**Background**

We sell toys online to families with children aged eight and up. We want a remote-control toy robot with a dart shooter: a standing, two-legged figure with a shooter on one arm and a shield on the other. Our 2.4 GHz handset and our darts already exist. Most returns in this range are broken limbs, loose faces and dead batteries, often straight out of the parcel.

**Goals**

- Drive and turn on hard indoor floors at 0.2 m/s or more, with legs and arms moving as if it strides.
- Light its eyes and play sound.
- Let the child raise the shooter arm to at least 90 degrees forward, where it stays.
- Fire a dart at 5 m/s or more.
- Play for 0.7 h per charge at an average of 2.5 W.

**Constraints**

- 100,000 robots a year.
- Height 250 to 310 mm; mass at most 650 g.
- Factory cost at most 12 euros, for a shop price near 45 euros.
- Built-in 3.7 V supply, charged at 5 V through USB-C.
- Dart: 60 mm long, 1.5 g, suction tip, with a 4 mm stem of three fins, each 0.9 mm thick.
- Muzzle energy at most 0.08 J. No rigid round rod of 1.5 mm or more may reach the firing mechanism.
- Shooter and shield come off by hand for packing and go back on without tools.
- Five drops from 0.85 m without sharp edges or access to the battery.
- The battery can be reached with one ordinary screwdriver, with nothing broken.
- EN 71-1, EN IEC 62115 and the radio rules for 2.4 GHz.

## Design

## What the floor and the child ask

I size the parts for an expected 500 g, or 5 N, and check driving and balance at the 650 g limit, or 6.4 N. Rolling drag of a tenth of that is 0.64 N, so driving is easy. The harder loads come from a child who twists an arm, from the drop, and from the legs pushing against their stops.

## Rolling feet instead of steps

A true step puts the body on one leg. With the legs 84 mm apart, that asks 6.4 N × 42 mm = 0.27 N m sideways at the hip, besides motors for hip and ankle and sensors for balance. The 12 euro limit rules that out. Both feet therefore stay down and roll, with one motor in each. Different wheel speeds steer the robot and also move the feet past each other. Motors in the torso would need a drive through hip, knee and ankle; in the feet they also keep the weight low.

Each foot has a driven 22 mm wheel and an idle roller 52 mm ahead of it. A heel peg 18 mm behind the wheel, 0.55 mm off the floor, catches a backward tip.

## Forty-five to one inside a foot

A size 130 brushed motor gives 9000 rpm and 0.9 mN m. Two stages would need 6.7 to 1 each: a 60-tooth gear of module 0.5 is 30 mm across, and its axle is only 11 mm above the floor. Three stages of 32 to 9 teeth fit and give 45 to 1:

- 200 rpm on a 22 mm wheel is 0.23 m/s.
- 0.9 mN m × 45, less about a quarter for friction, is 0.03 N m, or 2.7 N at the tyre. Drag needs 0.32 N a wheel.

At the current limit the wheel torque is about 0.06 N m, so the last mesh carries 0.06 / 0.008 = 7.5 N. On a 2.3 mm face that is about 22 MPa at the tooth root, a third of acetal's yield of about 65 MPa. The tyre slips at about 0.02 N m, well before that, so driving brings only about 7 MPa.

The two middle gears turn on 2 mm steel pins; the last gear and the wheel are pressed onto a headed steel axle. Both feet take the same drive, gears to the robot's left, which saves the moulds for a mirrored case and lid.

## Legs that stride without motors

The hips swing 12 degrees each way. With a stiff knee the shin would tilt as much and use up the ankle's whole travel. A bar behind the thigh makes a parallelogram with it, so the shin stays upright and each foot moves 57 mm × sin 12° = 12 mm either way. A rocker in the pelvis joins the two legs, so one falls back as the other advances.

The bar carries the shin's tipping moment. At the ankle's stop that is 171 N mm from the springs, 58 from the tyre's 1.8 N, and 35 from 5 N standing 7 mm off the knee. Over a 14 mm arm this makes about 19 N. The bar turns on 3 mm steel pins, because play here shows at the foot.

Two springs in each foot press on a pin of the shin, 23.3 mm below the ankle. Each has a rate of 79,000 × 0.5⁴ / (8 × 4.5³ × 9) = 0.75 N/mm, so the pair gives 14 N mm a degree. The body's weight tips with about 5 a degree at each ankle.

## Arms that follow and can be aimed

A motor in each shoulder would double the motor count. A rod from the leg turns a shaft in the shoulder instead, by about 1.25 times the hip's swing. A sprung detent in a wheel with 24 notches joins shaft and arm. It slips at about 0.1 N m, so a forced arm clicks round and the rod sees at most about 0.1 / 0.0073 = 14 N, where the 8 mm lever stands least square to it. A raised arm with a 25 g launcher needs about 0.02 N m. Stops in the torso allow 105 degrees forward and 45 back. There the detent no longer helps, and the arm's lug takes the child's whole force; its strength has yet to be worked out.

Launcher and shield plug into the forearms on 7.3 mm pegs, each gripped by an O-ring. They turn and pull off by hand.

## A muzzle that accepts only its dart

Pushing the dart in cocks a plunger over 18 mm. The spring's force rises from 1.1 to 5.5 N, which stores just under 0.06 J; even without losses that is below the limit. A plain round bore would also cock with a nail or a pen refill. Behind the mouth the cap therefore has only three slots, 1.15 mm wide. The largest round rod through their centre is 1.15 / sin 60° = 1.33 mm.

## Shells and tools

At this volume every plastic piece is injection moulded, in its own colour, so nothing is painted. Shells are ABS halves with 1.8 mm walls, drafted and closed by 2.3 mm tapping screws. Snap hooks would be cheaper to close, but they can spring open in a drop and break when a return is repaired. Gears and most other linkage pieces are acetal; visor, windows and belly button are polycarbonate; the tyres are TPE. Leg bar, gears, arm levers and shoulder caps each serve both sides from one design. The visor is screwed at brow and jaw, so that a thumb cannot push it in.

## Cell, boards and leads

A 500 mAh lithium cell lies in a walled pocket of the back, on foam that lets it swell, under a screwed cover. I allow 1.1 A for driving with sound and lights, with each motor at its rated 0.4 A, and 1.8 A at stall; the cell can give 2.5 A. Each motor bridge is limited to 0.74 A, and a resettable fuse guards the supply. The rear board holds the USB-C socket, charger and switch; the main board holds radio, sound and bridges; the eye board sits in the head. Two wires run down each leg, held by clips in thigh and shin, and six go through the hollow neck.

## Building and opening it

Drives are closed first, then each leg is stacked from one side. The hip frame closes round the rocker with three screws. Arms and legs are laid in the torso's front half, and the levers are pressed onto their shafts and into the rods. The head and the back follow. Five screws from behind free the back, and two more the cell, all with the same driver.

## Check against the brief

- Speed: to be tested. On hard floors it is 0.23 m/s with 3.7 V at the motors; fuse, switches and leads take about 0.4 V of that at 1.1 A, and the motors slow down further near the end of a charge. But the 0.23 m/s holds at 2.7 N a tyre, and drag asks only 0.32 N. A motor then takes about 0.1 A instead of 0.4 A and loses 0.3 V instead of 1.2 V in its winding, which I take as 3 ohms. That leaves 0.23 × (3.0 − 0.3) / (3.7 − 1.2) = 0.25 m/s even with 3.0 V at the motors. The heel peg will drag on carpet.
- Turning, and striding legs and arms: to be tested. The linkage gives the motion, but the same difference in wheel speed both strides and steers. Moves are timed, with no sensors or brakes, so stride and heading drift. If a child can't steer against that, the hips need a position sensor, which the model lacks.
- Eyes and sound: met; each eye has two lamps, and the head holds a speaker.
- Arm raised 90 degrees and held: missed while driving. At rest the arm stays, up to 105 degrees. While the robot drives, or is lifted off its feet, the linkage can still swing the raised arm through about 30 degrees, so one raised to 90 at the forward end of its swing can sink to 60. Question to the buyer: may a raised arm sway with the stride? Holding it still would take a catch on the torso stronger than the 0.1 N m detent, which would then click at every stride. The model has no such catch: its shape and force have to be worked out, and whether the tyres can still drive the stride against the clicking detent.
- Dart speed: to be tested; I expect about 6 m/s. Energy: met, below 0.06 J.
- Foreign rods: met, 1.33 mm.
- Play time: to be tested; 1.85 Wh / 2.5 W = 0.74 h leaves only 5 % to spare, with a new cell. A worn one soon falls short, so cell and pocket must grow if 0.7 h is to last. Driving without a pause at 1.1 A lasts about 27 minutes.
- Supply and charging: met, 3.7 V and USB-C. Charge left on arrival: not shown; the drain with the switch off must be set against the months in store.
- Height: met, 280 mm. Mass: met by estimate, 500 to 560 g; to be weighed.
- Removable shooter and shield: met; only an O-ring of 1.5 mm cord, squeezed to 1.2 mm, holds each peg.
- Battery access: met, seven screws.
- Drops, toy and radio standards: to be tested.
- Volume: not shown. Moulding suits it, but cavities, cycle times and the hours to assemble 100,000 robots are still to be calculated.
- Cost: not costed; pieces, moulds and assembly must be priced against the 12 euros before release. Two motors, passive limbs, shared pieces and unpainted mouldings serve it; 57 screws work against it.

design.py (build123d, millimetres) builds the pieces and their assembly, and ends with product, the parts list, where each made piece names the folder of its shop programs. Its other words: bodies: what moves as one, the first standing still; joins: how the copies of a body hold; joints: a tree, each at 0 in the pose drawn; stops: copies that meet at the end of a range; loops: pins that close a linkage; couples: gears, screws, belts and cables; followers: pushed along until they touch; rolls: how it runs on the floor; springs: their two ends; cables: drawn only; order: each copy with the way it comes from, and how far; show: about six seconds of the product at work; along: threaded on before the wire is fixed; yearly: how many are made in a year; spec: the ratings, loads, sizes and flows of such a product; drives: what moves each axis; tools: tool points with their payload. Part 1 of 4:

FILE: design.py
"""Remote-control toy robot with a dart launcher: moulded half shells, a geared motor in each foot, and legs that swing the arms."""

import math
from bisect import bisect
from functools import cache
from itertools import accumulate

from build123d import *


# Left and right are the robot's own: left is +x. Limbs are drawn for the left side and mirrored.
FRONT, SIDE, TOP = Plane.XZ, Plane.YZ, Plane.XY
OUTWARD = Plane(origin=(0, 0, 0), x_dir=(0, 0, 1), z_dir=(0, 1, 0))  # rows that run along x
LEFT, RIGHT = 1, -1

# Mouldings
WALL, DRAFT, PIN_DRAFT, SKIN_DRAFT, LEAD_IN = 1.8, 1, 0.75, 1.5, 0.3
REACH = 60  # further than any shell is deep
TRIM_GAP, PEG_D, PEG_HOLE_D = 0.15, 3.5, 3.6  # cemented trims

# Columns for 2.3 mm tapping screws
WELL_D = 5
PILOT_D, PILOT_DEPTH, CLEAR_D, TUBE_D, BOSS_D, SPIGOT_D, SPIGOT, SEAT = 1.9, 17, 2.5, 7.4, 4.9, 4.6, 1.2, 2.8


def centred(*rows):
    """Rows that are symmetric about u = 0, from their half widths."""
    return tuple((v, -half, half, *rest) for v, half, *rest in rows)


ANKLE_Z, KNEE, THIGH_LENGTH, LEG_X, THIGH_X = 33, (-7, 65), 57, 42, 39  # the knee as (y, z) from the floor under the ankle
STRIDE, HIP_SWING, ANKLE_SWING = 9, 12, 12
HIP_Y, HIP_Z = -3, KNEE[1] + THIGH_LENGTH * math.cos(math.radians(STRIDE))
SHOULDER_X, SHOULDER_Z, SHOULDER_TILT, ARM_SWING = 42.3, 174, 8, (-105, 45)  # forward and back from hanging
ELBOW, STUB_LEAN, ELBOW_SWING = (26.5, -23.4), 30, 60  # from the shoulder, in its tilted frame
MOUNT, MOUNT_TILT, LAUNCHER_TURN = (23.3, -8), 21, 23  # the socket for launcher or shield, from the elbow
HEAD_Z, NECK_SWING = 232, 30

# Head, from the ears' axis
HELMET = centred((-43, 16, 20, 19, 2.2, 2.4), (-40.5, 21, 26, 24, 2.2, 2.4), (-36, 28, 30.5, 28.5, 2.2, 2.4), (-29, 34, 34.5, 32.5, 2.2, 2.4), (-20, 38, 38, 37.5, 2.2, 2.5), (-4, 39.5, 39.5, 39.5, 2.2, 2.5),
                 (12, 38, 36.5, 38, 2.3, 2.4), (24, 35, 32.5, 33, 2.4, 2.4), (33, 29, 26.5, 26, 2.4, 2.3), (39.5, 20, 18, 18, 2.2, 2.2), (42.5, 11, 10, 10, 2, 2), (43.5, 4, 4, 4, 2, 2))
HELMET_BASE, HELMET_SCREWS = -40.3, [(22, 27), (26, -25.5)]
FACE = [(0, 18.3), (17.6, 17.4), (22.7, 18.7), (28, 13.7), (30.3, 5), (30.6, -3), (29, -11), (24.9, -16.4), (18.8, -16.6), (15.8, -20.8), (0, -22.3)]
FACE_FRAME = [(0, 23), (16.5, 22), (25, 25.5), (35, 15), (36, -3), (35, -18), (28, -29), (20, -36), (0, -38.5)]
JAW, CHEEK_DOTS = [(0, -24.5), (21.5, -24), (17.5, -35), (8, -38), (0, -38)], [(24.2 - 0.9 * k, -25.5 - 2.2 * k) for k in range(4)]
CHIN = (-7, 7, -35.2, -25.3)
NAPE_PANEL = [(0, -18), (26, -17, 9), (30, 14), (16, 23), (14, 33), (0, 33)]
VENTS = [[(0, 5.6), (3.2, 5.6), (11, 12.4), (10.2, 13.4), (2.8, 7), (0, 7)], [(0, 1.2), (2.8, 1.2), (11.2, 8.2), (10.4, 9.2), (2.4, 2.5), (0, 2.5)], [(0, -3.8), (9.8, 4), (9, 5), (0, -2.1)]]
EAR_R, EAR_X, EAR_LIP_X, EAR_HOLE_R, EAR_CAP_R, EAR_CAP_X = 20, 48.5, 45.3, 12, 15, 51.5
EAR_RIB, TEMPLE = (41, 44.3, -24, -10.5, 1.4), [(22, 23.5), (28.5, 21), (28.5, 46), (22, 46)]
FIN, FIN_X, FIN_SLOT = [(-7, 0, 4), (7.1, 17.6), (8.3, 21.8), (18, 39.5), (22, 39.5), (30, 27.5), (18.2, 3.8), (0, -7, 4)], 39, (3.5, 17.6)
CREST, CREST_EDGE = [(0, -38), (20, -38), (21.5, -8), (18, 24), (0, 24)], ((-32, 29.5), (24, 36))
CREST_STEPS = [([(0, -37), (15, -37), (14.5, 14), (0, 17)], 2.7), ([(0, -27), (14, -27, 2), (14, 11, 2), (0, 11)], 3.7), ([(0, -20), (11, -20, 4), (11, 4, 4), (0, 4)], 4.7)]
CREST_PEGS = [(11, 0), (-11, 0)]
NECK_R, NECK_JOURNAL_R, NECK_FLANGE_R, NECK_LUG_R = 11.3, 9, 12, 15.5
EYE_SCREWS, EYE_FRONT, EYES = [(10, 23.5), (-10, 23.5)], 22, [(12, 2), (-12, 2)]
VISOR_SCREWS, VISOR_TAB = [(16, -26), (-16, -26)], [(0, -22.6), (16, -21.1), (19, -16.9), (24, -16.7), (24, -19.5), (18, -29.5, 2), (0, -29.5)]
EYE_SIZE, EYE_DEPTH, PIXEL, PIXEL_PITCH, PIXELS = (13.4, 19.8), 8.5, 2.2, 3.2, (3, 5)  # each eye is an upright ring of square pixels
EYE_BOARD = [(0, -9.5), (22, -9.5, 2), (22, 14, 2), (14.5, 20), (14.5, 27, 2), (0, 27)]
SPEAKER_D, SPEAKER_Z, SPEAKER_Y, FOIL_Z = 28, 4, 32.5, 45

# Torso, from the floor
TORSO = centred((99, 6, 10, 8, 2, 2), (101, 14, 19, 14, 2, 2.2), (108, 21, 26.5, 19, 2, 2.4), (121, 27, 31.5, 23, 2, 2.6), (133, 34, 33, 24, 1.9, 2.6), (139, 35.5, 33.5, 24, 1.9, 2.6),
                (143, 40, 33.5, 26, 2.1, 2.8), (153, 44, 34.5, 27.5, 2.4, 3), (165, 42.5, 35.5, 28.5, 2.5, 3.2), (178, 40.5, 33, 29, 2.5, 3.4), (185, 39, 26, 28, 2.6, 3.4), (190, 35, 13, 22, 2.8, 3.4))
TORSO_BOTTOM, TORSO_TOP, TORSO_SCREWS, PELVIS_SCREW, PELVIS_MEET = 99.1, 189, [(33, 183), (33.5, 147)], (0, 118.7), 12
CODPIECE = [(0, 122.6), (5, 122.6), (8.5, 116), (7.5, 107), (4, 103), (0, 103)]
FLANK = [(14, 111), (15.5, 124), (23, 131), (26, 140), (31, 140), (27, 130), (18, 114)]
BACK_PANEL = [(0, 137), (8, 137), (14, 145), (23, 145), (28.5, 160), (24.5, 170), (25, 183), (0, 183)]
BACK_YOKE = [(0, 138), (7, 138), (13, 147), (22, 147), (18, 157.5), (12, 157.5), (8, 149.5), (0, 149.5)]
SEAT_PANEL, SEAT_HOLLOW = [(10.5, 126), (21, 133), (16, 114), (11, 114)], [(13, 124.5), (17, 127.2), (14.4, 117), (13.2, 117)]
RECESS, RECESS_Y = (-18.2, 18.2, 167.5, 176.5), 28.5
USB, SWITCH, LAMP, SWITCH_TRAVEL = (11.5, 172), (-3, 172), (-14.4, 170.5), 2
PLATE = [(0, 183), (10, 183.5), (17, 187.5), (19, 195), (52, 195), (52, 141.5), (35, 142), (28, 143.2), (22, 145.5), (17.6, 147.7), (16, 145), (0, 145)]
PLATE_SIDE, PLATE_PROUD = [(-0.3, 130), (-0.3, 147), (-11, 152), (-11, 184), (-19, 194), (-50, 194), (-50, 130)], 1.7
PLATE_RIDGE = [(0, 162), (6, 162), (9.5, 181.5), (0, 181.5)]
PLATE_SCREWS, PLATE_SEAT, WINDOW_PEG = [(21.5, 152), (-21.5, 152)], 23.5, (28.5, 169)
HONEYCOMB, WINDOW_RIM = 3.4, 2.6
WINDOW = [(35.3, 183.5, 2.5), (20.4, 179.3, 2), (15.8, 165, 3), (33.3, 154.7, 2.5), (39.8, 160.5, 2.5)]
BELLY, BEZEL_R, BEZEL_FRONT, BUTTON_R = (0, 151.3), 13, 38.3, 7.7

# Boards and cell
BOARD_T, BUTTON_TRAVEL, TACT_HEIGHT, SWITCH_PLAY = 1.2, 0.3, 5, 0.4  # the play lets both switches rest and reach their ends whatever the mouldings stray
MAIN_BOARD, MAIN_FRONT, MAIN_SCREWS = (-17.5, 17.5, 139.5, 184.5), 18.7, [(13.5, 144), (-13.5, 144), (0, 180.5)]
REAR_BOARD, REAR_Y, REAR_SCREWS = (-18, 18, 165.5, 181.5), 20.6, [(14.7, 178.4), (-14.7, 178.4)]
SUPPLY_SOCKET, MOTOR_SOCKETS, HEAD_SOCKET, CELL_SOCKET, OUTLET_SOCKET = (0, 165.5), [(7, 157), (-7, 157)], (-6, 173), (6, 177.8), (-5.5, 177.8)  # the last two are on the rear board
EYE_SOCKET, SPEAKER_SOCKET, FOIL_PAD, SOCKET_HEIGHT = (0, -2), (-12, 13), (3, 17), 5.7
CELL, CELL_FRONT, CELL_T, CELL_PLAY, CELL_LEAD_X = (-18.5, 18.5, 143.2, 163.2), 13.4, 7, 0.4, -5
CELL_PAD, PAD_ROOM, POCKET_WALL, COVER_T, COVER_SCREWS = (34, 15, 3), 2.1, 1.3, 1.4, [(24, 153.2), (-24, 153.2)]  # the foam is squeezed by 30%, and takes another 0.7 as the cell swells
LEVER_KEEPER = (10.7, 12.2, 166.5, 170.5)

# Hip frame and linkage, from the hips' axis
HIP_FRAME, HIP_FACE = [(-16, -16, 15), (19.5, -16, 12), (19.5, 16, 14), (-16, 16, 14)], 23.2
BAR_PIN, BAR_PIN_D, BAR_PIN_LENGTH, BAR_WIDTH, BAR_EYE_D, BAR_PLAY = (15, -3), 3, 20, 8, 8, 0.12
BAR_POST_D, BAR_POST_RIBS = 7.4, (6.2, 4.4)  # how far its ribs reach at root and tip
CRANK_X, CRANK_T, CRANK_JOURNAL_D, CRANK_SQUARE, CRANK_END, CRANK_LUG_HALF = 15.8, 3, 10.4, 6.8, 31, 3.5
HIP_LEVER, ARM_LEVER, LEVER_ANGLE, ROD_T, ROD_EYE_D, ROD_PIN_D = 10, 8, 32.5, 2, 6.4, 3
ROCKER_Z, ROCKER_TOP, ROCKER_JOURNAL_R, ROCKER_END_D, ROCKER_PLAY = 10, 21, 3.2, 4.6, 0.2
HIP_STOP_D, HIP_STOP_R = 8, 11
HIP_ARCH_GAP, HIP_LAND, HIP_LAND_END = 0.3, (0, 6.5), 18.5  # the lands under the frame
HIP_SCREWS, HIP_WIRE, HIP_INLET, ROD_SLOT = [(-8.6, 16.9), (10, 17.6)], (-8.8, -6), (-18, -11.3, 5, 14), (-10.8, -0.5, 11, 20)

# Thigh, from the hip
THIGH = ((-56, -18, 14, 15.5, 11, 3.4, 3.4), (-46, -17.5, 17, 17.7, 15.5, 3.4, 3.6), (-32, -17, 19, 17.3, 19, 3.2, 3.8), (-19, -17, 19, 15, 19.5, 3, 3.8), (-6, -16.3, 19, 12.5, 18, 2.8, 3.6),
         (4, -14.8, 16, 10, 17, 2.6, 3.4), (10, -11.3, 11.5, 6.5, 15, 2.4, 3), (14, -6, 6, 4, 10, 2.2, 2.4), (15.3, -2.5, 2.5, 3, 5, 2, 2))
THIGH_SIDE = [(-25, 15.2), (-25, -53.5), (6, -53.5), (25, -41), (25, 15.2)]
TONGUE, TONGUE_HALF, KNEE_D, KNEE_FACE = [(-10, -43), (-10, -67, 9.8), (8.5, -67, 8), (8.5, -43)], 9.7, 15.5, 18.8
THIGH_SCREWS, BAR_WINDOW, BAR_SLOT = [(-7, -32.5)], (9.6, 25, -12.8, 7), (8.7, 25, -56, -44)
THIGH_CLIP, SHIN_CLIP = (5, -28), (0, 51)  # for the motor's lead
THIGH_PANEL = [(-12, -25), (-4, -21.5), (13, -20), (13, -42), (7, -46.5), (-11, -46.5)]
FRONT_TRIM, FRONT_TRIM_PEGS = [(0, -4.5), (8, -4.5), (11.3, -17), (11.6, -30), (7, -34.5), (6.6, -47.5), (0, -47.5)], [(0, -14), (0, -40)]
TRIM_NOTCH, SIDE_TRIM = (-3.5, 3.5, -9, 0), (-8, 5, -19, 7.5)
SIDE_TRIM_PEG, ACCESS_D = (0, -HIP_STOP_R), 5.5  # the peg's hole also lets the driver through to the hip frame's bottom screw
BAR = [(-3, 0), (-4.3, -8), (-4.3, -45), (-2, -57), (2.5, -57), (-0.7, -45), (-0.7, -8), (2, 0)]

# Shin and foot, from the floor under the ankle
SHIN = ((35, -18, 18.5, 17.3, 17.3, 3, 3), (44, -19.6, 19.3, 19.6, 19.6, 3, 3), (52, -19.6, 17.5, 19.8, 19.8, 3, 3), (60, -19.6, 15.8, 18.2, 18.2, 3.2, 3.2), (69, -19.6, 14.8, 17, 17, 3.2, 3.2))
SHIN_BOTTOM, SHIN_TOP = 38, [(25, 66.5), (8, 66.5), (0, 63), (-14, 61.5), (-25, 61.5)]
SHIN_CUFF = [(-3, 59.5), (25, 59.5), (25, 68), (-3, 68)]
SHIN_RIB = [(16, 39), (20.8, 39), (20.8, 44), (16.8, 60), (17.8, 61), (17.3, 66.3), (13, 66.3)]
DISC_R, DISC_FACE, DISC_FLANGE_R, DISC_FLANGE, DISC_BAR, ANKLE_SCREW = 15, 25.5, 17, (16, 17.7), 115, (4.5, 31)
ANKLE_LUG_R, ANKLE_LEVER, ANKLE_SPRING_X, ANKLE_SEAT, ANKLE_SPRING_D = 19, 23.3, 18.6, 15, 5
FOOT = ((-1, -66, 30, 27.5, 25.7, 3.1, 3.1, 0.05), (12, -66, 29.5, 27.5, 25.7, 3.1, 3.1, 0.05), (22, -64, 28.5, 26.3, 25, 3.1, 3.1, 0.05), (29, -56, 27.5, 25, 24, 3.1, 3.1, 0.04),
        (35, -43, 26.5, 24, 23.5, 3.1, 3.1, 0.03), (40, -34, 26, 23.2, 23.2, 3.2, 3.2, 0.02), (47, -30, 25.5, 22.5, 22.5, 3.4, 3.4, 0), (60, -28.3, 24.5, 20, 20, 3.6, 3.6, 0))
FOOT_FRONT = [(-52, 3.2), (-50, 17), (-57.5, 29), (-57.5, 40)]
FOOT_COLLAR, HEEL = [(-31, 57.5), (-24, 55), (-20, 43), (19, 42.5), (22.5, 46), (36, 46)], [(36, 4.8), (20.5, 1.6)]
FOOT_CROWN = [(0, -5), (40, -5), (40, 46.5), (17.5, 48), (15.3, 50), (13.5, 54.5, 5), (7, 57.7), (0, 58)]
FOOT_TONGUE = [(-40, 36), (-34, 42.5), (-31.4, 49), (-30.2, 56.5), (-27.8, 56), (-29, 45), (-33, 37)]
SOLE_BAND = [(36, -3), (36, 20.5), (13, 20.5), (5, 13.5), (-9, 13.5), (-17, 22), (-23, 24.5), (-25, 34.5), (-43, 36), (-60, 45), (-60, -3)]
FOOT_SCREWS = [(-28.7, 41), (-43, 29), (-35.3, 13), (21.7, 29)]
TOE_CAP, TOE_SIDE = [(0, 3.3), (21, 3.3, 1), (20.6, 19, 9), (13.5, 28.7, 5), (0, 28.7)], [(-66.5, 0), (-66.5, 17), (-64.5, 21.5), (-58, 29.5)]
TOE_PLAN, TOE_X, TOE_TAB, TOE_GROOVE = [(0, -70), (14, -70), (25, -44), (0, -44)], 1.5, (-7, 7, 21, 22.8), (-4, 4, 23, 32)

# Foot drive: 9000 rpm and 0.9 mN m through three stages of 32 : 9 give 200 rpm and 0.03 N m, or 0.23 m/s; gears and bearings are greased
MODULE, PINION_TEETH, GEAR_TEETH, SHIFT, BACKLASH = 0.5, 9, 32, 0.35, 0.08
WHEEL, WHEEL_D, HUB_D, WHEEL_WIDTH, TRAIN_RISE = (9, 11), 22, 18, 7, 7
GEAR_PITCH = MODULE * (PINION_TEETH + GEAR_TEETH) / 2
AXLES = [(WHEEL[0] - k * GEAR_PITCH * math.cos(math.radians(TRAIN_RISE)), WHEEL[1] + k * GEAR_PITCH * math.sin(math.radians(TRAIN_RISE))) for k in range(4)]  # wheel, two gears, motor
CASE_X, CASE_LID_X, CASE_END, CASE_TOP = 4, 13.7, 15.2, 25.5
CASE = [(-30.5, 5.8, 3), (19.1, -0.3, 9), (19.1, 14.5), (22.3, 17, 1.5), (22.3, 22.5, 2), (17.5, CASE_TOP), (-37, CASE_TOP, 2.5), (-37, 19.5, 2), (-30.5, 17.5)]
CASE_ROOM = [(-29.2, 6.9, 2), (17.9, 1.05, 8), (17.9, 15), (16.3, 17.5), (16.3, 24.2, 1), (-29.2, 24.2, 1)]
CASE_SCREW, CASE_MOUNT, CASE_PEG = (19.3, 20), (-33.7, 22.3), (15.3, 16)
STEADY_D, STEADY_END = 3.4, -8
GEAR_X, GEAR_STEP, GEAR_FACE, GEAR_POST_D, PIN_D, GEAR_PIN, GEAR_PIN_X = 5.8, 2.65, 2.3, 4.5, 2, 10, 4.6
AXLE_D, AXLE_HEAD_D = 2.5, 3.6
ROLLER, ROLLER_WIDTH, ROLLER_PIN, TYRE_BEAD = (-43.3, 6), 10, 20, 0.35
MOTOR_LENGTH, MOTOR_BOSS_D, MOTOR_TAIL, MOTOR_SHAFT, MOTOR_TAGS, MOTOR_PLUG = 25, 6.15, 2.3, (9.4, -28.6), (-4.5, 4.5), (9.3, -16)  # size 130, with its 38 mm shaft

# Shoulder, from its axis at the inner face
SHOULDER = ((-2, -20, 20, 19, 19, 2.6, 2.6), (1, -22, 22, 21, 21, 2.6, 2.6), (4, -22.7, 22.5, 22, 22, 2.6, 2.6), (12, -22, 19.5, 22, 22, 2.7, 2.7), (22, -20, 16, 21.5, 21.5, 2.8, 2.8),
            (29, -15, 12, 19, 19, 2.8, 2.8), (36, -8, 7, 13, 13, 2.6, 2.6))
SHOULDER_FRONT = [(0, 30), (0, -26), (3.5, -26), (33.5, 6.2), (33.5, 30)]
SHOULDER_CAP, SHOULDER_CAP_EDGE, SHOULDER_CAP_PEG = (2.5, 30, -30, 30), ((0, 16.8), (34, 7.8)), (16, 0)
SHAFT_D, SHAFT_SQUARE, SHAFT_PILOT_D, TORSO_RIB, LEVER_FACE = 8, 5.4, 6.2, -21.2, -24.8
STAR, STAR_R, STAR_TEETH, STAR_DEPTH = (2.8, 6.8), 7, 24, 0.8
ARM_HUB_R, ARM_THRUST, ARM_LUG, ARM_LUG_R, ARM_LIP_R, LEVER_HUB = 6.2, -5, (-5.2, -7.6), 11, 8.4, 5.1
DETENT_HALF, DETENT_BACK, DETENT_SEAT = 2.3, 11.5, 18.5

# Upper arm, as (radius, height) from the elbow
STUB = [(2, -6.7), (7.6, -6.4), (7.6, -4.65), (6, -4.55), (6, 0.05), (9.3, 0.2), (9.3, 3.3), (10, 3.6), (10, 4.8), (7.6, 6), (7.6, 7), (10.5, 15), (10.5, 20.8), (2, 21.3)]
STUB_ROOM, STUB_SCREW, STUB_EYE, STUB_LUG_R = [(4.3, -8), (4.3, 2), (5.8, 5), (5.8, 7), (8.7, 15), (8.7, 18.5), (1.5, 18.9)], (0, 9.5), 24.5, 9.4
STUB_EYE_D, STUB_EYE_HALF = 10.6, 3
STUB_FLANGE_R, STUB_FLANGE, STUB_JOURNAL_R, STUB_R = 7.6, (-6.4, -4.6), 6, 10.5

# Forearm, from the elbow
FOREARM = ((-48, 15, 20, 3, 3, 2, 2), (-45, 12, 23, 8, 8, 2.2, 2.2), (-38, 9, 26, 13, 13, 2.4, 2.4), (-28, 4, 27, 16, 16, 2.6, 2.6), (-18, -5.5, 26, 16, 16, 2.8, 2.8),
           (-8, -8.5, 23.5, 15.5, 15.5, 2.8, 2.8), (3, -9, 19, 14.5, 14.5, 2.8, 2.8), (16, -6, 11, 11, 11, 2.6, 2.6))
CUFF = [(2, -2), (14.5, 9), (21, -3), (23.5, -14), (12, -18.5), (6, -12)]
THUMB, THUMB_HALF = [(-9.3, -21), (-6.3, -17.8), (5, -17.3), (11, -21.5), (8, -25.3), (-8.3, -28.3)], 12
FINGERS, FINGERS_HALF = [(-5.5, -29.8), (12, -25.5), (18, -41.5), (1, -48.5), (-5.5, -45), (-9, -33)], 8.5
FINGER_PAD, KNUCKLE = [(-5, -32), (11, -28), (13, -37), (-2.5, -39.5)], (-0.5, -43)
FOREARM_SCREWS = [(10.5, -8.5), (15.5, -33)]
MOUNT_D, MOUNT_PEG, MOUNT_RING_X, MOUNT_GROOVE_D = 7.3, -6, -3.15, 9.7  # an O-ring 7 x 1.5, squeezed by a fifth, grips the peg
FRICTION_GAP = 1.7  # for the greased 2 mm O-rings that hold neck and elbows

# Launcher, from the muzzle; +x is away from the arm
BARREL = ((-76, -7.5, 12, 10, 10, 2.6, 2.6), (-66, -10.5, 14, 12.5, 12.5, 2.6, 2.6), (-56, -12.2, 15.8, 14.5, 14.5, 2.6, 2.6), (-42, -12.7, 16.8, 15.3, 15.3, 2.5, 2.5), (-33, -12.6, 15.5, 14.3, 14.3, 2.3, 2.3), (-26, -11, 11, 11, 11, 2, 2))
BARREL_FRONT = [(-20, -20), (-20, -62), (-3, -70.5), (22, -69), (22, -20)]
MUZZLE = [(10, 0.1), (14.2, -0.1), (15, -0.8), (15, -10.5), (12.8, -10.7), (12.8, -12.3), (15, -13.8), (15, -18), (12.3, -19.5), (12.3, -31)]
MUZZLE_ROOM, MUZZLE_CAP_R = [(10, -1.25), (13.1, -1.4), (13.1, -8.6), (10.6, -9.2), (10.6, -32)], 11
SIGHT, BLADE = [(11, -38), (18, -41.5), (18.7, -58.5), (11, -58.5)], [(9, -55), (18.2, -57.5), (19, -80), (14.7, -86), (10.7, -85), (3.5, -67)]
BARREL_RAIL = [(5.5, -36), (9.5, -34), (11.2, -50), (9.3, -67), (5.8, -67)]
BARREL_PLATE = [(-20, -55.5), (-4.5, -55.5), (2, -57), (4.5, -60), (4.5, -75), (-20, -75)]
LAUNCHER_SCREWS, LAUNCHER_X, LAUNCHER_PEG_Z = [(10, -6.5), (-10, -6.5), (0, -43.3), (0, -62)], 15.2, -39.5
DART_D, DART_KEY, DART_KEY_Z = 4, 1.15, -2  # slots for the 60 mm suction dart's stem of three 0.9 mm fins; no rod over 1.33 passes them
TRIGGER_Z, TRIGGER_D, TRIGGER_TIP = -35.8, 4.4, 18
PLUNGER_Z, PLUNGER_TRAVEL, PLUNGER_END, PLUNGER_HALF, SKIRT_Y, LATCH_Z, LATCH_T, LATCH_BITE, LATCH_SPARE = -5, 18, -21.3, 4.5, 5.6, -34.7, 2.4, 1.3, 0.8

# Shield, from its socket
SHIELD, SHIELD_BASE = centred((-56, 36, 8, 8, 2, 2), (-44, 36, 13, 13, 2, 2), (-28, 36, 19.5, 19.5, 2, 2), (-14, 36, 22.3, 22.3, 2, 2), (6, 36, 23, 23, 2, 2), (24, 36, 21, 21, 2, 2), (44, 36, 15, 15, 2, 2)), -16
SHIELD_EDGE, SHIELD_RIM = [(0, 34.5), (15, 34.5, 3), (16, 21), (18.5, 21), (26.5, 5), (25, -15), (15, -23), (8.5, -44, 4), (0, -46.5)], 5.5
SHIELD_PANELS = [([(0, 33), (13.2, 33), (14.5, 8), (18.5, 1), (18, -14), (0, -30)], 1.2), ([(0, 31.5), (9, 31.5), (11, 6), (14, 0), (13.5, -12.5), (0, -24.5)], 2.4)]


# ---------------------------------------------------------------- Drafted forms
# A form is drawn on a plane: u and v lie in it, and w runs along its normal, which is the pull of the mould.


def sin(degrees):
    return math.sin(math.radians(degrees))


def cos(degrees):
    return math.cos(math.radians(degrees))


def tan(degrees):
    return math.tan(math.radians(degrees))


def polar(radius, degrees, about=(0, 0)):
    return about[0] + radius * cos(degrees), about[1] + radius * sin(degrees)


def flipped(points):
    return [(-u, *rest) for u, *rest in reversed(points)]


def whole(half):
    """A symmetric outline from its half on the +u side."""
    return half + flipped([p for p in half if p[0]])


def paired(*spots):
    return [(way * u, *rest) for u, *rest in spots for way in (1, -1)]


def rectangle(u0, u1, v0, v1, r=0):
    return [(u0, v0, r), (u1, v0, r), (u1, v1, r), (u0, v1, r)]


def stroke(a, b, width):
    angle = math.degrees(math.atan2(b[1] - a[1], b[0] - a[0]))
    return [polar(width / 2, angle + turn, end) for end, turn in ((a, 90), (a, -90), (b, -90), (b, 90))]


def inward(outline, inset):
    """Each corner (u, v, radius) of an outline that is moved in by inset, as one point or as the three of its arc."""
    points = [Vector(*p[:2]) for p in outline]
    hand = math.copysign(1, sum(a.cross(b).Z for a, b in zip(points, points[1:] + points[:1])))
    corners = []
    for k, p in enumerate(points):
        come, go = (p - points[k - 1]).normalized(), (points[(k + 1) % len(points)] - p).normalized()
        p = p + Vector(0, 0, hand).cross(come + go) * (inset / (1 + come.dot(go)))
        if len(outline[k]) < 3 or not outline[k][2]:
            corners.append([p])
            continue
        radius, half = max(outline[k][2] - inset * math.copysign(1, hand * come.cross(go).Z), 0.2), come.get_angle(go) / 2
        corners.append([p - come * radius * tan(half), p + (go - come).normalized() * radius * (1 / cos(half) - 1), p + go * radius * tan(half)])
    return corners


def ring(plane, outline, w, inset=0):
    """The outline as a wire at the height w, or draped over a surface if w is a function of u and v."""
    lift = lambda p: plane.from_local_coords((p.X, p.Y, w(p.X, p.Y) if callable(w) else w))
    corners, edges = inward(outline, inset), []
    for corner, following in zip(corners, corners[1:] + corners[:1]):
        if len(corner) == 3:
            edges.append(Edge.make_spline([lift(p) for p in corner]) if callable(w) else Edge.make_three_point_arc(*map(lift, corner)))
        a, b = corner[-1], following[0]
        edges.append(Edge.make_spline([lift(a + (b - a) * k / 4) for k in range(5)], parameters=[0, 1, 2, 3, 4]) if callable(w) else Edge.make_line(lift(a), lift(b)))
    return Wire(edges)


def tiers(plane, outline, *levels):
    """A solid through the outline at each (w, inset)."""
    return Solid.make_loft([ring(plane, outline, w, inset) for w, inset in levels], ruled=True)


def pad(plane, outline, root, tip, inset=0, bevel=0, draft=DRAFT):
    """The outline at the height root, narrowing toward tip, where its edge may be bevelled."""
    drop = math.copysign(bevel, tip - root)
    levels = [(root, inset), (tip - drop, inset + abs(tip - drop - root) * tan(draft))]
    return tiers(plane, outline, *levels, *[(tip, levels[1][1] + bevel)] * bool(bevel))


def rib(plane, outline, root, tip, inset=0, draft=PIN_DRAFT):
    """The outline at the height tip, widening toward root."""
    return tiers(plane, outline, (root, inset - abs(tip - root) * tan(draft)), (tip, inset))


def post(plane, at, d, root, tip, draft=PIN_DRAFT):
    """A round post or core pin, d across at its tip."""
    length, base = abs(tip - root), Plane(plane.from_local_coords((*at, root)), x_dir=plane.x_dir, z_dir=plane.z_dir * math.copysign(1, tip - root))
    return Solid.make_cone(d / 2 + length * tan(draft), d / 2, length, base) if draft else Solid.make_cylinder(d / 2, length, base)


def turned(plane, profile, at=(0, 0), side=1):
    """A profile of (radius, w) revolved about the plane's normal through at; it is closed along the axis unless it ends where it began."""
    points = profile[:-1] if profile[0] == profile[-1] else [(0, profile[0][1])] * bool(profile[0][0]) + profile + [(0, profile[-1][1])] * bool(profile[-1][0])
    face = Face(Wire.make_polygon([plane.from_local_coords((at[0] + r, at[1], side * w)) for r, w in points]))
    return Solid.revolve(face, 360, Axis(plane.from_local_coords((*at, 0)), plane.z_dir))


def peg(plane, at, d, root, tip):
    """A straight peg with a lead-in at its tip."""
    way = math.copysign(1, tip - root)
    return turned(plane, [(d / 2, way * root), (d / 2, way * tip - LEAD_IN), (d / 2 - LEAD_IN, way * tip)], at, way)


def bore(plane, at, d, mouth, end):
    """The cutter of a straight bore with a lead-in at its mouth."""
    way = math.copysign(1, end - mouth)
    return turned(plane, [(d / 2 + 1.5 * LEAD_IN, way * mouth - LEAD_IN / 2), (d / 2, way * mouth + LEAD_IN), (d / 2, way * end)], at, way)


def cut(*tools):
    add(list(tools), mode=Mode.SUBTRACT)


def keep(plane, side):
    """Trims the piece at the parting."""
    add(pad(plane, rectangle(-400, 400, -400, 400), 0, 400 * side, draft=0), mode=Mode.INTERSECT)


# ---------------------------------------------------------------- Sculpted skins
# Rows: (v, least u, most u, depth on the +w side, depth on the -w side, fullness on each side); fullness 2 is an ellipse, 4 nearly square.
# A last number, if there is one, makes the section deeper toward +u, like an egg.


def between(rows, run, s):
    k = min(max(bisect(run, s), 1), len(rows) - 1)
    t = (s - run[k - 1]) / (run[k] - run[k - 1])
    return tuple(a + (b - a) * t for a, b in zip(rows[k - 1], rows[k]))


def lengths(rows):
    return [0, *accumulate(math.hypot(b[0] - a[0], max(abs(q - p) for p, q in zip(a[1:5], b[1:5]))) for a, b in zip(rows, rows[1:]))]


@cache
def stations(rows, inset):
    """Close rows on curves that pass through the given ones without overshoot, moved in by inset square to each curve."""
    run = lengths(rows)
    steps = [b - a for a, b in zip(run, run[1:])]
    rates = [[(q - p) / h for p, q in zip(a, b)] for a, b, h in zip(rows, rows[1:], steps)]
    slopes = [rates[0], *([2 * p * q / (p + q) if p * q > 0 else 0 for p, q in zip(a, b)] for a, b in zip(rates, rates[1:])), rates[-1]]
    fine = [tuple((1 + 2 * t) * (1 - t) ** 2 * a + t * (1 - t) ** 2 * h * p + t * t * (3 - 2 * t) * b + t * t * (t - 1) * h * q for a, b, p, q in zip(rows[k], rows[k + 1], slopes[k], slopes[k + 1]))
            for k, h in enumerate(steps) for t in (i / 12 for i in range(12))] + [rows[-1]]
    if not inset:
        return fine
    first, last = fine[0][0], fine[-1][0]
    places = [first + inset + (r[0] - first) * (1 - 2 * inset / (last - first)) for r in fine]
    columns = []
    for i, out in ((1, -1), (2, 1), (3, 1), (4, 1)):
        curve = []
        for a, r, b in zip(fine[:1] + fine, fine, fine[1:] + fine[-1:]):
            along, rise = b[0] - a[0], out * (b[i] - a[i])
            curve.append((r[0] + inset * rise / math.hypot(along, rise), out * r[i] - inset * along / math.hypot(along, rise)))
        found = [[p[1] + (q[1] - p[1]) * (v - p[0]) / (q[0] - p[0]) for p, q in zip(curve, curve[1:]) if min(p[0], q[0]) <= v < max(p[0], q[0])] or [min(curve[0], curve[-1], key=lambda p: abs(p[0] - v))[1]] for v in places]
        columns.append([out * (min if inset > 0 else max)(sizes) for sizes in found])
    return [(v, *sizes, *r[5:]) for v, r, *sizes in zip(places, fine, *columns)]


def arch(fine, run, s, side, inset):
    """The half section at s along the rows as (u, w) points; it starts a little past the parting, and leans in by the draft."""
    (v, u0, u1, *sizes), a, b = (between(fine, run, s + d) for d in (0, -1, 1))
    steep = min(math.hypot(1, max(abs(b[1] - a[1]), abs(b[2] - a[2])) / max(b[0] - a[0], 0.01)), 4)
    start, half, power = 0.8 + inset / 10, (u1 - u0) / 2, 2 / sizes[2 + (side < 0)]
    high = sizes[side < 0] + start
    lean = min(tan(SKIN_DRAFT) * steep * high, half / 2)
    turns = [(sin(k) ** power if 0 < k < 180 else 0, math.copysign(abs(cos(k)) ** power, cos(k))) for k in range(181)]
    return v, [((u0 + u1) / 2 + (half - lean * rise) * across, high * rise * (1 + sum(sizes[4:]) * across) - start) for rise, across in turns], lean / high


def spaced(points, count):
    run = [0, *accumulate(math.dist(a, b) for a, b in zip(points, points[1:]))]
    return [between(points, run, run[-1] * k / count) for k in range(count + 1)], run[-1] / count


@cache
def lofted(rows, side, inset):
    fine = stations(rows, inset)
    run, wires = lengths(fine), []
    count = min(max(round(lengths(rows)[-1] / 4.5), 10), 32)
    for k in range(count + 1):
        if side:
            v, points, lean = arch(fine, run, run[-1] * k / count, side, inset)
            points, step = spaced(points, 14)
            points = [Vector(u, v, side * w) for u, w in points]
            ways = [Vector(-lean, 0, way * side).normalized() * step for way in (1, -1)]
            wires.append(Wire([Edge.make_spline(points, ways, parameters=list(range(15)), scale=False), Edge.make_line(points[-1], points[0])]))
        else:
            loop = []
            for way in (1, -1):
                v, points, lean = arch(fine, run, run[-1] * k / count, way, inset)
                loop += [Vector(u, v, way * w) for u, w in spaced([(points[0][0], 0), *(p for p in points if p[1] > 0.3), (points[-1][0], 0)], 14)[0][::way][:-1]]
            wires.append(Wire([Edge.make_spline(loop[21:] + loop[:21], periodic=True, parameters=list(range(29)))]))
    return Solid.make_loft(wires)


def skin(rows, plane, side, inset=0):
    """The smooth body through the rows: its half on that side of the plane, or all of it for side 0."""
    return lofted(rows, side, inset).moved(plane.location)


def depth(rows, side, inset=0):
    """How far the skin stands from the parting, as a function of u and v."""
    fine = stations(rows, inset)
    run, places = lengths(fine), [r[0] for r in fine]

    def at(u, v):
        if not places[0] < v < places[-1]:
            return 0
        points = arch(fine, run, between([(s,) for s in run], places, v)[0], side, inset)[1][::-1]
        return max(between(points, [p[0] for p in points], u)[1], 0) if points[0][0] < u < points[-1][0] else 0
    return at


def panel(rows, plane, side, outline, proud, bevel=1):
    """A raised panel with a bevelled edge; a negative proud gives the cutter of a sunk one."""
    low, high = depth(rows, side, max(-proud, 0)), depth(rows, side, min(-proud, 0))
    levels = [(-4 * side, 0), (lambda u, v: side * (low(u, v) - 1), 0), (lambda u, v: side * (high(u, v) + 1), bevel * math.copysign(1.6, proud)), (REACH * side, bevel * math.copysign(1.6, proud))]
    return tiers(plane, outline, *levels) & skin(rows, plane, side, -proud) if proud > 0 else tiers(plane, outline, *levels) - skin(rows, plane, side, -proud)


def plating(rows, plane, side, outline, proud, inset=0):
    """A raised panel with a stepped edge, which may run over the parting."""
    return pad(plane, outline, -2 * side, REACH * side, inset, draft=SKIN_DRAFT) & skin(rows, plane, side, -proud)


def layer(rows, plane, side, outer, inner, region):
    """What lies inside region between two insets of a skin."""
    return (region & skin(rows, plane, side, outer)) - skin(rows, plane, side, inner)


# ---------------------------------------------------------------- Screw columns


def columns(plane, spots, side, wells):
    """The columns that stand in a half shell: tubes for the screws' heads, or bosses for their threads."""
    return [post(plane, spot, TUBE_D if wells else BOSS_D, side * REACH, -3 * side) for spot in spots]


def well(plane, spot, side, meet=0):
    steps = [(SPIGOT_D / 2 + 0.1, meet - 1), (SPIGOT_D / 2 + 0.1, meet + SPIGOT), (CLEAR_D / 2, meet + SPIGOT), (CLEAR_D / 2, meet + SEAT), (WELL_D / 2, meet + SEAT)]
    return turned(plane, steps + [(WELL_D / 2 + REACH * tan(0.6), meet + REACH)], spot, side)


def pilot(plane, spot, mouth, floor):
    way = math.copysign(1, floor - mouth)
    deep = min(abs(floor - mouth), PILOT_DEPTH)
    return turned(plane, [(PILOT_D / 2 + 0.6, way * mouth - 0.3), (PILOT_D / 2, way * mouth + 0.3), (PILOT_D / 2 - deep * tan(0.55), way * mouth + deep)], spot, way)


def fasten(plane, spots, side, wells, room):
    """Finishes the columns: a well in each tube, or a spigot and a pilot hole down to the wall of the room in each boss."""
    if wells:
        return cut(*[well(plane, spot, side) for spot in spots])
    walls = [max((point - plane.origin).dot(plane.z_dir) * side for point, _ in room.find_intersection_points(Axis(plane.from_local_coords((*spot, 0)), plane.z_dir))) for spot in spots]
    add([post(plane, spot, SPIGOT_D, side * 0.5, -side * SPIGOT, 1.5) for spot in spots])
    cut(*[pilot(plane, spot, -side * SPIGOT, side * (wall - 0.6)) for spot, wall in zip(spots, walls)])


def clip(plane, spot, side, tip):
    """A rib with a slot in its tip, into which a pair of wires is pressed before the shell is closed."""
    u, v = spot
    return rib(plane, rectangle(u - 2.7, u + 2.7, v - 0.65, v + 0.65), 30 * side, tip * side, draft=0.5) - pad(plane, rectangle(u - 0.95, u + 0.95, v - 2, v + 2), (tip - 1) * side, (tip + 3) * side, draft=2.5)


def other_hand(part):
    with BuildPart() as mirrored:
        add(part)
        mirror(about=Plane.YZ, mode=Mode.REPLACE)
    return mirrored.part


# ---------------------------------------------------------------- Head

NECK_SEAT = TORSO_TOP - HEAD_Z
NECK_FLANGE = (NECK_SEAT - 2 * WALL - FRICTION_GAP, NECK_SEAT - WALL - FRICTION_GAP)


@cache
def helmet_form(side, inset=0):
    dome = skin(HELMET, FRONT, side, inset) & pad(FRONT, rectangle(-60, 60, HELMET_BASE, 60), -2 * side, REACH * side, inset)
    if inset:
        ear, neck = [(EAR_R - inset, EAR_LIP_X - 0.3), (EAR_HOLE_R - 2, EAR_LIP_X + 0.1)], [(NECK_JOURNAL_R - inset, -55), (NECK_JOURNAL_R - inset, -34)]
    else:
        ear = [(EAR_R, 44.5), (EAR_R - 0.7, 46.4), (EAR_R - 2, 47.7), (EAR_R - 4, EAR_X - 0.15), (EAR_HOLE_R - 2, EAR_X + 0.05)]
        neck = [(0, NECK_FLANGE[0] - 0.6), (NECK_FLANGE_R, NECK_FLANGE[0]), (NECK_FLANGE_R, NECK_FLANGE[1] - 0.07), (NECK_JOURNAL_R, NECK_FLANGE[1] + 0.07), (NECK_JOURNAL_R, NECK_SEAT), (NECK_R, NECK_SEAT + 0.1), (NECK_R, -36)]
    return dome.fuse(turned(SIDE, [(r, -x) for r, x in ear[::-1]] + ear), turned(TOP, neck))


def helmet_ribs(side):
    """A ridge on each side of the crest, and a rib under each ear."""
    ridges = [plating(HELMET, FRONT, side, outline, 1) for outline in (TEMPLE, flipped(TEMPLE))]
    return ridges + [pad(FRONT, outline, -2 * side, 25 * side) & post(SIDE, (0, 0), 2 * EAR_R + 1.2, -EAR_X, EAR_X, 0) for outline in (rectangle(*EAR_RIB), flipped(rectangle(*EAR_RIB)))]


def helmet_notches():
    """Holes on the seam: the ears, the crest's pegs and the touch foil's wire."""
    ears = [post(SIDE, (0, 0), 2 * EAR_HOLE_R, way * 43, way * 52, 0) for way in (1, -1)]
    return ears + [post(TOP, spot, PEG_HOLE_D, 36, 50, 0) for spot in CREST_PEGS] + [post(TOP, (0, 0), 2.5, 38, 50, 0)]


def fin_slots():
    slots = [(rectangle(FIN_X - 0.1, EAR_LIP_X + 0.1, *FIN_SLOT), 2), (rectangle(FIN_X - 0.5, EAR_LIP_X + 0.5, FIN_SLOT[1] - 1, EAR_R), -7)]
    return [rib(FRONT, outline, root, -20, draft=0.6) for slot, root in slots for outline in (slot, flipped(slot))]


def make_helmet_front():
    room, screws = helmet_form(1, WALL), paired(*HELMET_SCREWS)
    inner, outer, jaw = depth(HELMET, 1, 1.2), depth(HELMET, 1, -3), depth(HELMET, 1, -0.7)
    with BuildPart() as helmet:
        add(helmet_form(1))
        add(panel(HELMET, FRONT, 1, whole(FACE_FRAME), 1.3, 1.3))
        add(panel(HELMET, FRONT, 1, whole(JAW), 2.3, 1.3))
        add(helmet_ribs(1))
        cut(room.cut(*columns(FRONT, screws, 1, False), *[post(FRONT, spot, BOSS_D, REACH, EYE_FRONT) for spot in EYE_SCREWS + VISOR_SCREWS]))
        keep(FRONT, 1)
        cut(tiers(FRONT, whole(FACE), (10, 0), (inner, 0), (outer, -1.9), (REACH, -2.3)), chin_plug(0), *helmet_notches())
        cut(*[post(FRONT, dot, 1.5, REACH, jaw(*dot) - 0.2) for dot in paired(*CHEEK_DOTS)])
        cut(*[pilot(FRONT, spot, EYE_FRONT, EYE_FRONT + 7) for spot in EYE_SCREWS], *[pilot(FRONT, spot, EYE_FRONT, inner(*spot)) for spot in VISOR_SCREWS])
        fasten(FRONT, screws, 1, False, room)
    return helmet.part


def make_helmet_back():
    room, screws = helmet_form(-1, WALL), paired(*HELMET_SCREWS)
    seat = turned(FRONT, [(SPEAKER_D / 2 - 1.2, SPEAKER_Y), (SPEAKER_D / 2 + 0.1, SPEAKER_Y), (SPEAKER_D / 2 + 0.15, SPEAKER_Y - 2), (SPEAKER_D / 2 + 1.3, SPEAKER_Y - 2),
                          (SPEAKER_D / 2 + 1.6, 45), (SPEAKER_D / 2 - 1.5, 45), (SPEAKER_D / 2 - 1.2, SPEAKER_Y)], (0, SPEAKER_Z), -1)
    lug = NECK_LUG_R * sin(10)
    with BuildPart() as helmet:
        add(helmet_form(-1))
        add(panel(HELMET, FRONT, -1, whole(NAPE_PANEL), 0.8))
        add(helmet_ribs(-1))
        add([post(FRONT, spot, 7.6, -14, -27.5, 6) for spot in screws[:2]])
        add(rib(FRONT, rectangle(-lug, lug, NECK_FLANGE[0] + 0.1, NECK_FLANGE[1] - 0.1), -NECK_FLANGE_R + 1, -NECK_LUG_R * cos(10), draft=0.5))  # stop lug
        cut(room.cut(*columns(FRONT, screws, -1, True), seat))
        keep(FRONT, -1)
        cut(*helmet_notches(), *fin_slots(), *[pad(FRONT, whole(vent), -35, -45, draft=0) for vent in VENTS])
        fasten(FRONT, screws, -1, True, room)
    return helmet.part


def chin_plug(inset):
    return rib(FRONT, rectangle(*CHIN, 1.5), 45, 24, inset)


def make_chin():
    face = depth(HELMET, 1, -1.9)
    with BuildPart() as chin:
        add(layer(HELMET, FRONT, 1, -1.9, 1, chin_plug(0.09)))
        add(panel(HELMET, FRONT, 1, rectangle(-5.5, 5.5, -29.3, -26.5), 2.6, 0.4) - skin(HELMET, FRONT, 1, 0))
        cut(post(FRONT, (0, -31.5), 1.8, 45, face(0, -31.5) - 1.6))
    return chin.part


def make_visor():
    """It is screwed to the helmet at brow and jaw, so that a thumb cannot push it in."""
    top, rim = FACE[0][1], pad(FRONT, whole(FACE), 18, 45, -2)
    with BuildPart() as visor:
        add(layer(HELMET, FRONT, 1, WALL + 0.1, WALL + 1.6, rim))
        add(pad(SIDE, [(-40, top + 0.2), (1.2 - EYE_FRONT, top + 0.55), (1.2 - EYE_FRONT, top + 2.35), (-40, top + 2)], -13.5, 13.5, draft=0) & skin(HELMET, FRONT, 1, WALL + 0.3))  # bracket
        add(pad(FRONT, rectangle(-13.4, 13.4, top + 0.6, 26.7, 1), EYE_FRONT - 1.5, EYE_FRONT))
        add(rib(FRONT, whole(VISOR_TAB), 40, EYE_FRONT - 1.5) & skin(HELMET, FRONT, 1, WALL + 0.3) & (rim + pad(FRONT, square(80), 18, EYE_FRONT)))  # lower bracket
        cut(*[post(FRONT, spot, CLEAR_D, 18, 24, 0) for spot in EYE_SCREWS], *[post(FRONT, spot, CLEAR_D + 0.3, 18, 24, 0) for spot in VISOR_SCREWS])
    return visor.part


def eye(x, z, inset, front):
    """The box round an eye, from the board forward."""
    (wide, high), back = EYE_SIZE, EYE_FRONT - 3
    return pad(FRONT, rectangle(x - wide / 2, x + wide / 2, z - high / 2, z + high / 2, 3), back - (inset > 0), back + EYE_DEPTH - front, inset)


def make_eye_mask():
    """It holds a diffuser behind each ring of pixels, and keeps the rest of the visor dark."""
    back, (across, up) = EYE_FRONT - 3, PIXELS
    rim = [((i - (across - 1) / 2) * PIXEL_PITCH, (k - (up - 1) / 2) * PIXEL_PITCH) for i in range(across) for k in range(up) if i in (0, across - 1) or k in (0, up - 1)]
    with BuildPart() as mask:
        add(pad(FRONT, whole(EYE_BOARD), back, back + 1.5))
        add([eye(x, z, 0, 0) for x, z in EYES])
        cut(*[eye(x, z, 1.2, 1.2) for x, z in EYES], *[post(FRONT, spot, CLEAR_D, 18, 24, 0) for spot in EYE_SCREWS])
        with BuildSketch(FRONT.offset(back + EYE_DEPTH)):
            with Locations(*EYES), Locations(*rim):
                Rectangle(PIXEL, PIXEL)
        extrude(amount=-1.5, mode=Mode.SUBTRACT)
    return mask.part

def make_eye_diffuser():
    """An opal cup over an eye's two LEDs, trapped between board and mask."""
    with BuildPart() as diffuser:
        add(eye(0, 0, 1.3, 1.25))
        cut(eye(0, 0, 2.3, 2.45), pad(FRONT, square(30), 0, EYE_FRONT - 3, draft=0))
    return diffuser.part


def above(plane, edge):
    """All that lies above a sloping edge, drawn on the plane and running right through the piece."""
    (u0, v0), (u1, v1) = edge
    rise = (v1 - v0) / (u1 - u0)
    return pad(plane, [(-90, v0 + rise * (-90 - u0)), (90, v0 + rise * (90 - u0)), (90, 120), (-90, 120)], -90, 90, draft=0)


def make_crest():
    with BuildPart() as crest:
        add(pad(TOP, whole(CREST), 28, 52, draft=3) & skin(HELMET, FRONT, 0, -1.7))
        for outline, proud in CREST_STEPS:
            add(pad(TOP, whole(outline), 28, 52, draft=8) & skin(HELMET, FRONT, 0, -proud))
        add(above(SIDE, CREST_EDGE), mode=Mode.INTERSECT)
        cut(skin(HELMET, FRONT, 0, -TRIM_GAP), rib(TOP, rectangle(-6, 6, -9, 2, 1), 38, FOIL_Z))
        add([peg(TOP, spot, PEG_D, 43, 38.5) for spot in CREST_PEGS])
    return crest.part


def make_ear_cap():
    with BuildPart() as cap:
        with BuildSketch(Plane.XY):
            Polygon((EAR_CAP_X - 0.5, 0), (EAR_CAP_X - 0.5, 8.2), (EAR_CAP_X, 8.8), (EAR_CAP_X, 12.3), (EAR_X + 0.8, EAR_CAP_R), (EAR_X, EAR_CAP_R), (EAR_X, EAR_HOLE_R - 0.1), (EAR_X - 2, EAR_HOLE_R - 0.15),
                    (EAR_X - 2, EAR_HOLE_R - 1.4), (EAR_X + 0.8, EAR_HOLE_R - 1.5), (EAR_X + 0.8, 1.96), (41, 1.96), (40.5, 1.6), (40.5, 0), align=None)
        revolve(axis=Axis.X)
    return cap.part


@cache
def make_left_fin():
    """The fin's root runs into the ear ring, where the ear cap's peg is cemented into it."""
    tip = lambda inset: pad(FRONT, [(EAR_LIP_X - inset, 25), (FIN_X + 2 - inset, 42), (60, 42), (60, 25)], -50, 50, draft=0)
    with BuildPart() as fin:
        add(tiers(SIDE, FIN, (FIN_X, 0), (EAR_LIP_X - 2, 0.1), (EAR_LIP_X - 0.25, 1.2)))
        cut(tip(0), pad(SIDE, FIN, FIN_X - 1, EAR_LIP_X - 2, 1.6).cut(tip(1.9), pad(SIDE, stroke((-9, -9), (2.8, 2.8), 30), 46, 37)), bore(SIDE, (0, 0), 4, EAR_LIP_X - 0.25, FIN_X - 1))
    return fin.part


def make_right_fin():
    return other_hand(make_left_fin())


# ---------------------------------------------------------------- Torso

SHOULDER_FRAME = Pos(SHOULDER_X, 0, SHOULDER_Z) * Rot(0, -SHOULDER_TILT, 0)
HIP_ARCH = [(y + HIP_Y, z + HIP_Z, r) for y, z, r in HIP_FRAME]


def both_shoulders(*shapes):
    """Shapes of the left shoulder's frame, at both shoulders."""
    placed = [shape.moved(SHOULDER_FRAME) for shape in shapes]
    return placed + [shape.mirror(Plane.YZ) for shape in placed]


@cache
def torso_form(side, inset=0):
    return skin(TORSO, FRONT, side, inset) & pad(FRONT, rectangle(-60, 60, TORSO_BOTTOM, TORSO_TOP), -2 * side, REACH * side, inset)


def half_bearing(d, start, end):
    """The cutter of a bearing along x that lies on the seam, with a lead-in at both its edges."""
    reach = d / 2 + 2 * LEAD_IN
    return post(SIDE, (0, 0), d, start, end, 0) + pad(SIDE, [polar(reach, turn) for turn in (0, 90, 180, 270)], start, end, draft=0)


def torso_notches():
    """Holes on the seam: the neck, the bearings of the shoulders' hubs and shafts, and the hips' arches."""
    bearings = both_shoulders(half_bearing(2 * ARM_HUB_R + 0.25, ARM_THRUST - 0.5, 5), half_bearing(SHAFT_D + 0.35, -25, -12))
    return bearings + [post(TOP, (0, 0), 2 * NECK_JOURNAL_R + 0.3, 180, 195, 0), tiers(SIDE, HIP_ARCH, (-50, -HIP_ARCH_GAP), (50, -HIP_ARCH_GAP))]


def torso_half(side, details, fittings):
    """What both halves share: the wall, the lips over the hips, the bearings, the arms' stops and the screw columns."""
    screws, room, boss = paired(*TORSO_SCREWS), torso_form(side, WALL), ARM_HUB_R + 2.5
    stop = ARM_LUG_R * sin(-ARM_SWING[0] - 90) if side > 0 else 0
    ribs = both_shoulders(rib(FRONT, rectangle(TORSO_RIB, TORSO_RIB + 1.4, -9, 25), REACH * side, -3 * side, draft=0.5), rib(FRONT, rectangle(ARM_THRUST + 0.08, 2, -boss, boss), 30 * side, -3 * side, draft=0.5),
                          rib(FRONT, rectangle(ARM_LUG[1] - 0.2, 0, stop, stop + 2), 30 * side, (ARM_LIP_R + 0.2) * side, draft=0.5))
    with BuildPart() as half:
        add(torso_form(side))
        add(tiers(SIDE, HIP_ARCH, (-50, -3), (50, -3)) & pad(FRONT, rectangle(-50, 50, HIP_Z + 1, 139.5), -2 * side, REACH * side) & skin(TORSO, FRONT, side, -0.9))
        add(both_shoulders(turned(SIDE, [(boss - 0.2, -3.5), (boss - 0.2, -0.35), (3, -0.15)])))
        for detail in details:
            add(detail)
        cut(room.cut(*columns(FRONT, screws, side, side < 0), *ribs, *fittings))
        keep(FRONT, side)
        cut(*torso_notches())
        fasten(FRONT, screws, side, side < 0, room)
    return half.part


def make_torso_front():
    fittings = [post(FRONT, spot, BOSS_D, REACH, MAIN_FRONT) for spot in MAIN_SCREWS] + [post(FRONT, spot, TUBE_D + 0.3, REACH, PLATE_SEAT - 1.6) for spot in PLATE_SCREWS]
    with BuildPart() as torso:
        add(torso_half(1, [panel(TORSO, FRONT, 1, whole(CODPIECE), 1.3)], fittings))
        cut(*[panel(TORSO, FRONT, 1, flank, -0.6, 0.5) for flank in (FLANK, flipped(FLANK))])
        add(post(FRONT, PELVIS_SCREW, SPIGOT_D, 30.5, PELVIS_MEET - SPIGOT, 0.6))
        add(post(FRONT, PELVIS_SCREW, 6, 30.4, 16 - HIP_Y + 0.1))  # shoulder against the hip frame
        cut(pilot(FRONT, PELVIS_SCREW, PELVIS_MEET - SPIGOT, 29.5), *[pilot(FRONT, spot, MAIN_FRONT, depth(TORSO, 1, WALL)(*spot) - 0.5) for spot in MAIN_SCREWS])
        cut(*[post(FRONT, spot, BOSS_D + 0.3, REACH, PLATE_SEAT) for spot in PLATE_SCREWS], *[post(FRONT, spot, CLEAR_D, 15, 30, 0) for spot in PLATE_SCREWS])
        cut(post(FRONT, BELLY, 4, 25, 45, 0), post(FRONT, BELLY, 19.2, 45, BEZEL_FRONT - 3.9), *[post(FRONT, spot, PEG_HOLE_D, 20, 45, 0) for spot in paired(WINDOW_PEG)])
        cut(*[post(FRONT, polar(4.7, turn, BELLY), 3.4, 25, 45, 0) for turn in range(30, 360, 60)])  # for the belly's light
    return torso.part


def recess(inset):
    return rib(FRONT, rectangle(*RECESS, 1), -REACH, -RECESS_Y + inset, -inset, 2)


def cell_pocket():
    """Four walls round the cell with a notch for its leads, ribs behind its pad, and the bosses for its cover."""
    x0, x1, z0, z1 = CELL
    walls = rib(FRONT, rectangle(*CELL), -40, -CELL_FRONT, -CELL_PLAY - POCKET_WALL, 0.5) - pad(FRONT, rectangle(*CELL), 1 - CELL_FRONT, -41, -CELL_PLAY, draft=0.5)
    notch = pad(FRONT, rectangle(CELL_LEAD_X - 2, CELL_LEAD_X + 2, z1 - 1, z1 + 4), 1 - CELL_FRONT, -CELL_FRONT - 3.5)
    ribs = [rib(FRONT, rectangle(x - 0.6, x + 0.6, z0 - 1, z1 + 1), -40, -CELL_FRONT - CELL_T - PAD_ROOM) for x in range(-14, 15, 7)]
    ties = [rib(FRONT, stroke((math.copysign(x1 + 1, x), z), (x, z), 1.2), -40, -CELL_FRONT - 0.5, draft=0.5) for x, z in COVER_SCREWS]
    return [walls - notch, *ribs, *ties, *[post(FRONT, spot, BOSS_D, -40, -CELL_FRONT) for spot in COVER_SCREWS]]


def make_torso_back():
    stop, slot = NECK_LUG_R * sin(NECK_SWING + 10), 4 + SWITCH_TRAVEL / 2 + SWITCH_PLAY
    block = rectangle(stop + 0.05, stop + 1.6, HEAD_Z + NECK_FLANGE[0] + 0.2, 195)
    stops = [rib(FRONT, outline, -REACH, -9, draft=0.6) for outline in (block, flipped(block))]
    details = [panel(TORSO, FRONT, -1, whole(BACK_PANEL), 1.2), panel(TORSO, FRONT, -1, whole(BACK_YOKE), 2.4)]
    details += [panel(TORSO, FRONT, -1, outline, 0.8, 0.6) - rib(FRONT, hollow, -40, -5) for outline, hollow in ((SEAT_PANEL, SEAT_HOLLOW), (flipped(SEAT_PANEL), flipped(SEAT_HOLLOW)))]
    x, z = TORSO_SCREWS[0]
    corner = rectangle(x - 3, 45, z - 3, 195)
    webs = [rib(FRONT, outline, -REACH, 3) for outline in (corner, flipped(corner))]
    with BuildPart() as torso:
        add(torso_half(-1, details, cell_pocket() + stops + webs + [recess(WALL)] + [post(FRONT, spot, BOSS_D, -REACH, -REAR_Y) for spot in REAR_SCREWS]))
        add(post(FRONT, PELVIS_SCREW, TUBE_D, -21.6, PELVIS_MEET))
        add(post(FRONT, PELVIS_SCREW, 10.4, -25, -HIP_FRAME[1][0] - HIP_Y - 0.15) & torso_form(-1, WALL / 2))  # shoulder against the hip frame
        cut(*[pilot(FRONT, spot, -CELL_FRONT, -CELL_FRONT - 9) for spot in COVER_SCREWS])
        cut(well(FRONT, PELVIS_SCREW, -1, -PELVIS_MEET), recess(0), *[pilot(FRONT, spot, -REAR_Y, -REAR_Y - 7.4) for spot in REAR_SCREWS])
        cut(pad(FRONT, rectangle(USB[0] - 4.75, USB[0] + 4.75, USB[1] - 1.9, USB[1] + 1.9, 1.6), -24, -31, draft=0),  # USB-C opening, 9.5 x 3.8
            pad(FRONT, rectangle(USB[0] - 6.4, USB[0] + 6.4, USB[1] - 3.5, USB[1] + 3.5, 2), 0.5 - RECESS_Y, -31, draft=0),  # seat for the USB-C plug's body, 12.35 x 6.5
            pad(FRONT, rectangle(SWITCH[0] - slot, SWITCH[0] + slot, SWITCH[1] - 3.3, SWITCH[1] + 3.3), -24, -31, draft=0), post(FRONT, LAMP, 1.5, -24, -31, 0))
    return torso.part


def make_cell_cover():
    """It shuts the cell in its pocket."""
    (x0, x1, z0, z1), (k0, k1, _, top), face = CELL, LEVER_KEEPER, CELL_FRONT - COVER_T
    rim, finger = CELL_PLAY + POCKET_WALL, rectangle(*LEVER_KEEPER)
    with BuildPart() as cover:
        with BuildSketch(FRONT.offset(-CELL_FRONT)):
            with Locations((0, (z0 + z1) / 2)):
                RectangleRounded(x1 - x0 + 2 * rim, z1 - z0 + 2 * rim, 1.5)
                SlotCenterToCenter(2 * COVER_SCREWS[0][0], 6)
            with Locations(*paired(((k0 + k1) / 2, z1))):
                RectangleRounded(6, 2 * (top + 1 - z1), 1.5)
            with Locations(*COVER_SCREWS):
                Circle(CLEAR_D / 2, mode=Mode.SUBTRACT)
        extrude(amount=COVER_T)
        add([pad(FRONT, outline, -face, 1, bevel=0.3, draft=0.5) for outline in (finger, flipped(finger))])
    return cover.part


def plate_region():
    return pad(FRONT, whole(PLATE), -1, 45) & pad(SIDE, PLATE_SIDE, -60, 60, draft=0)
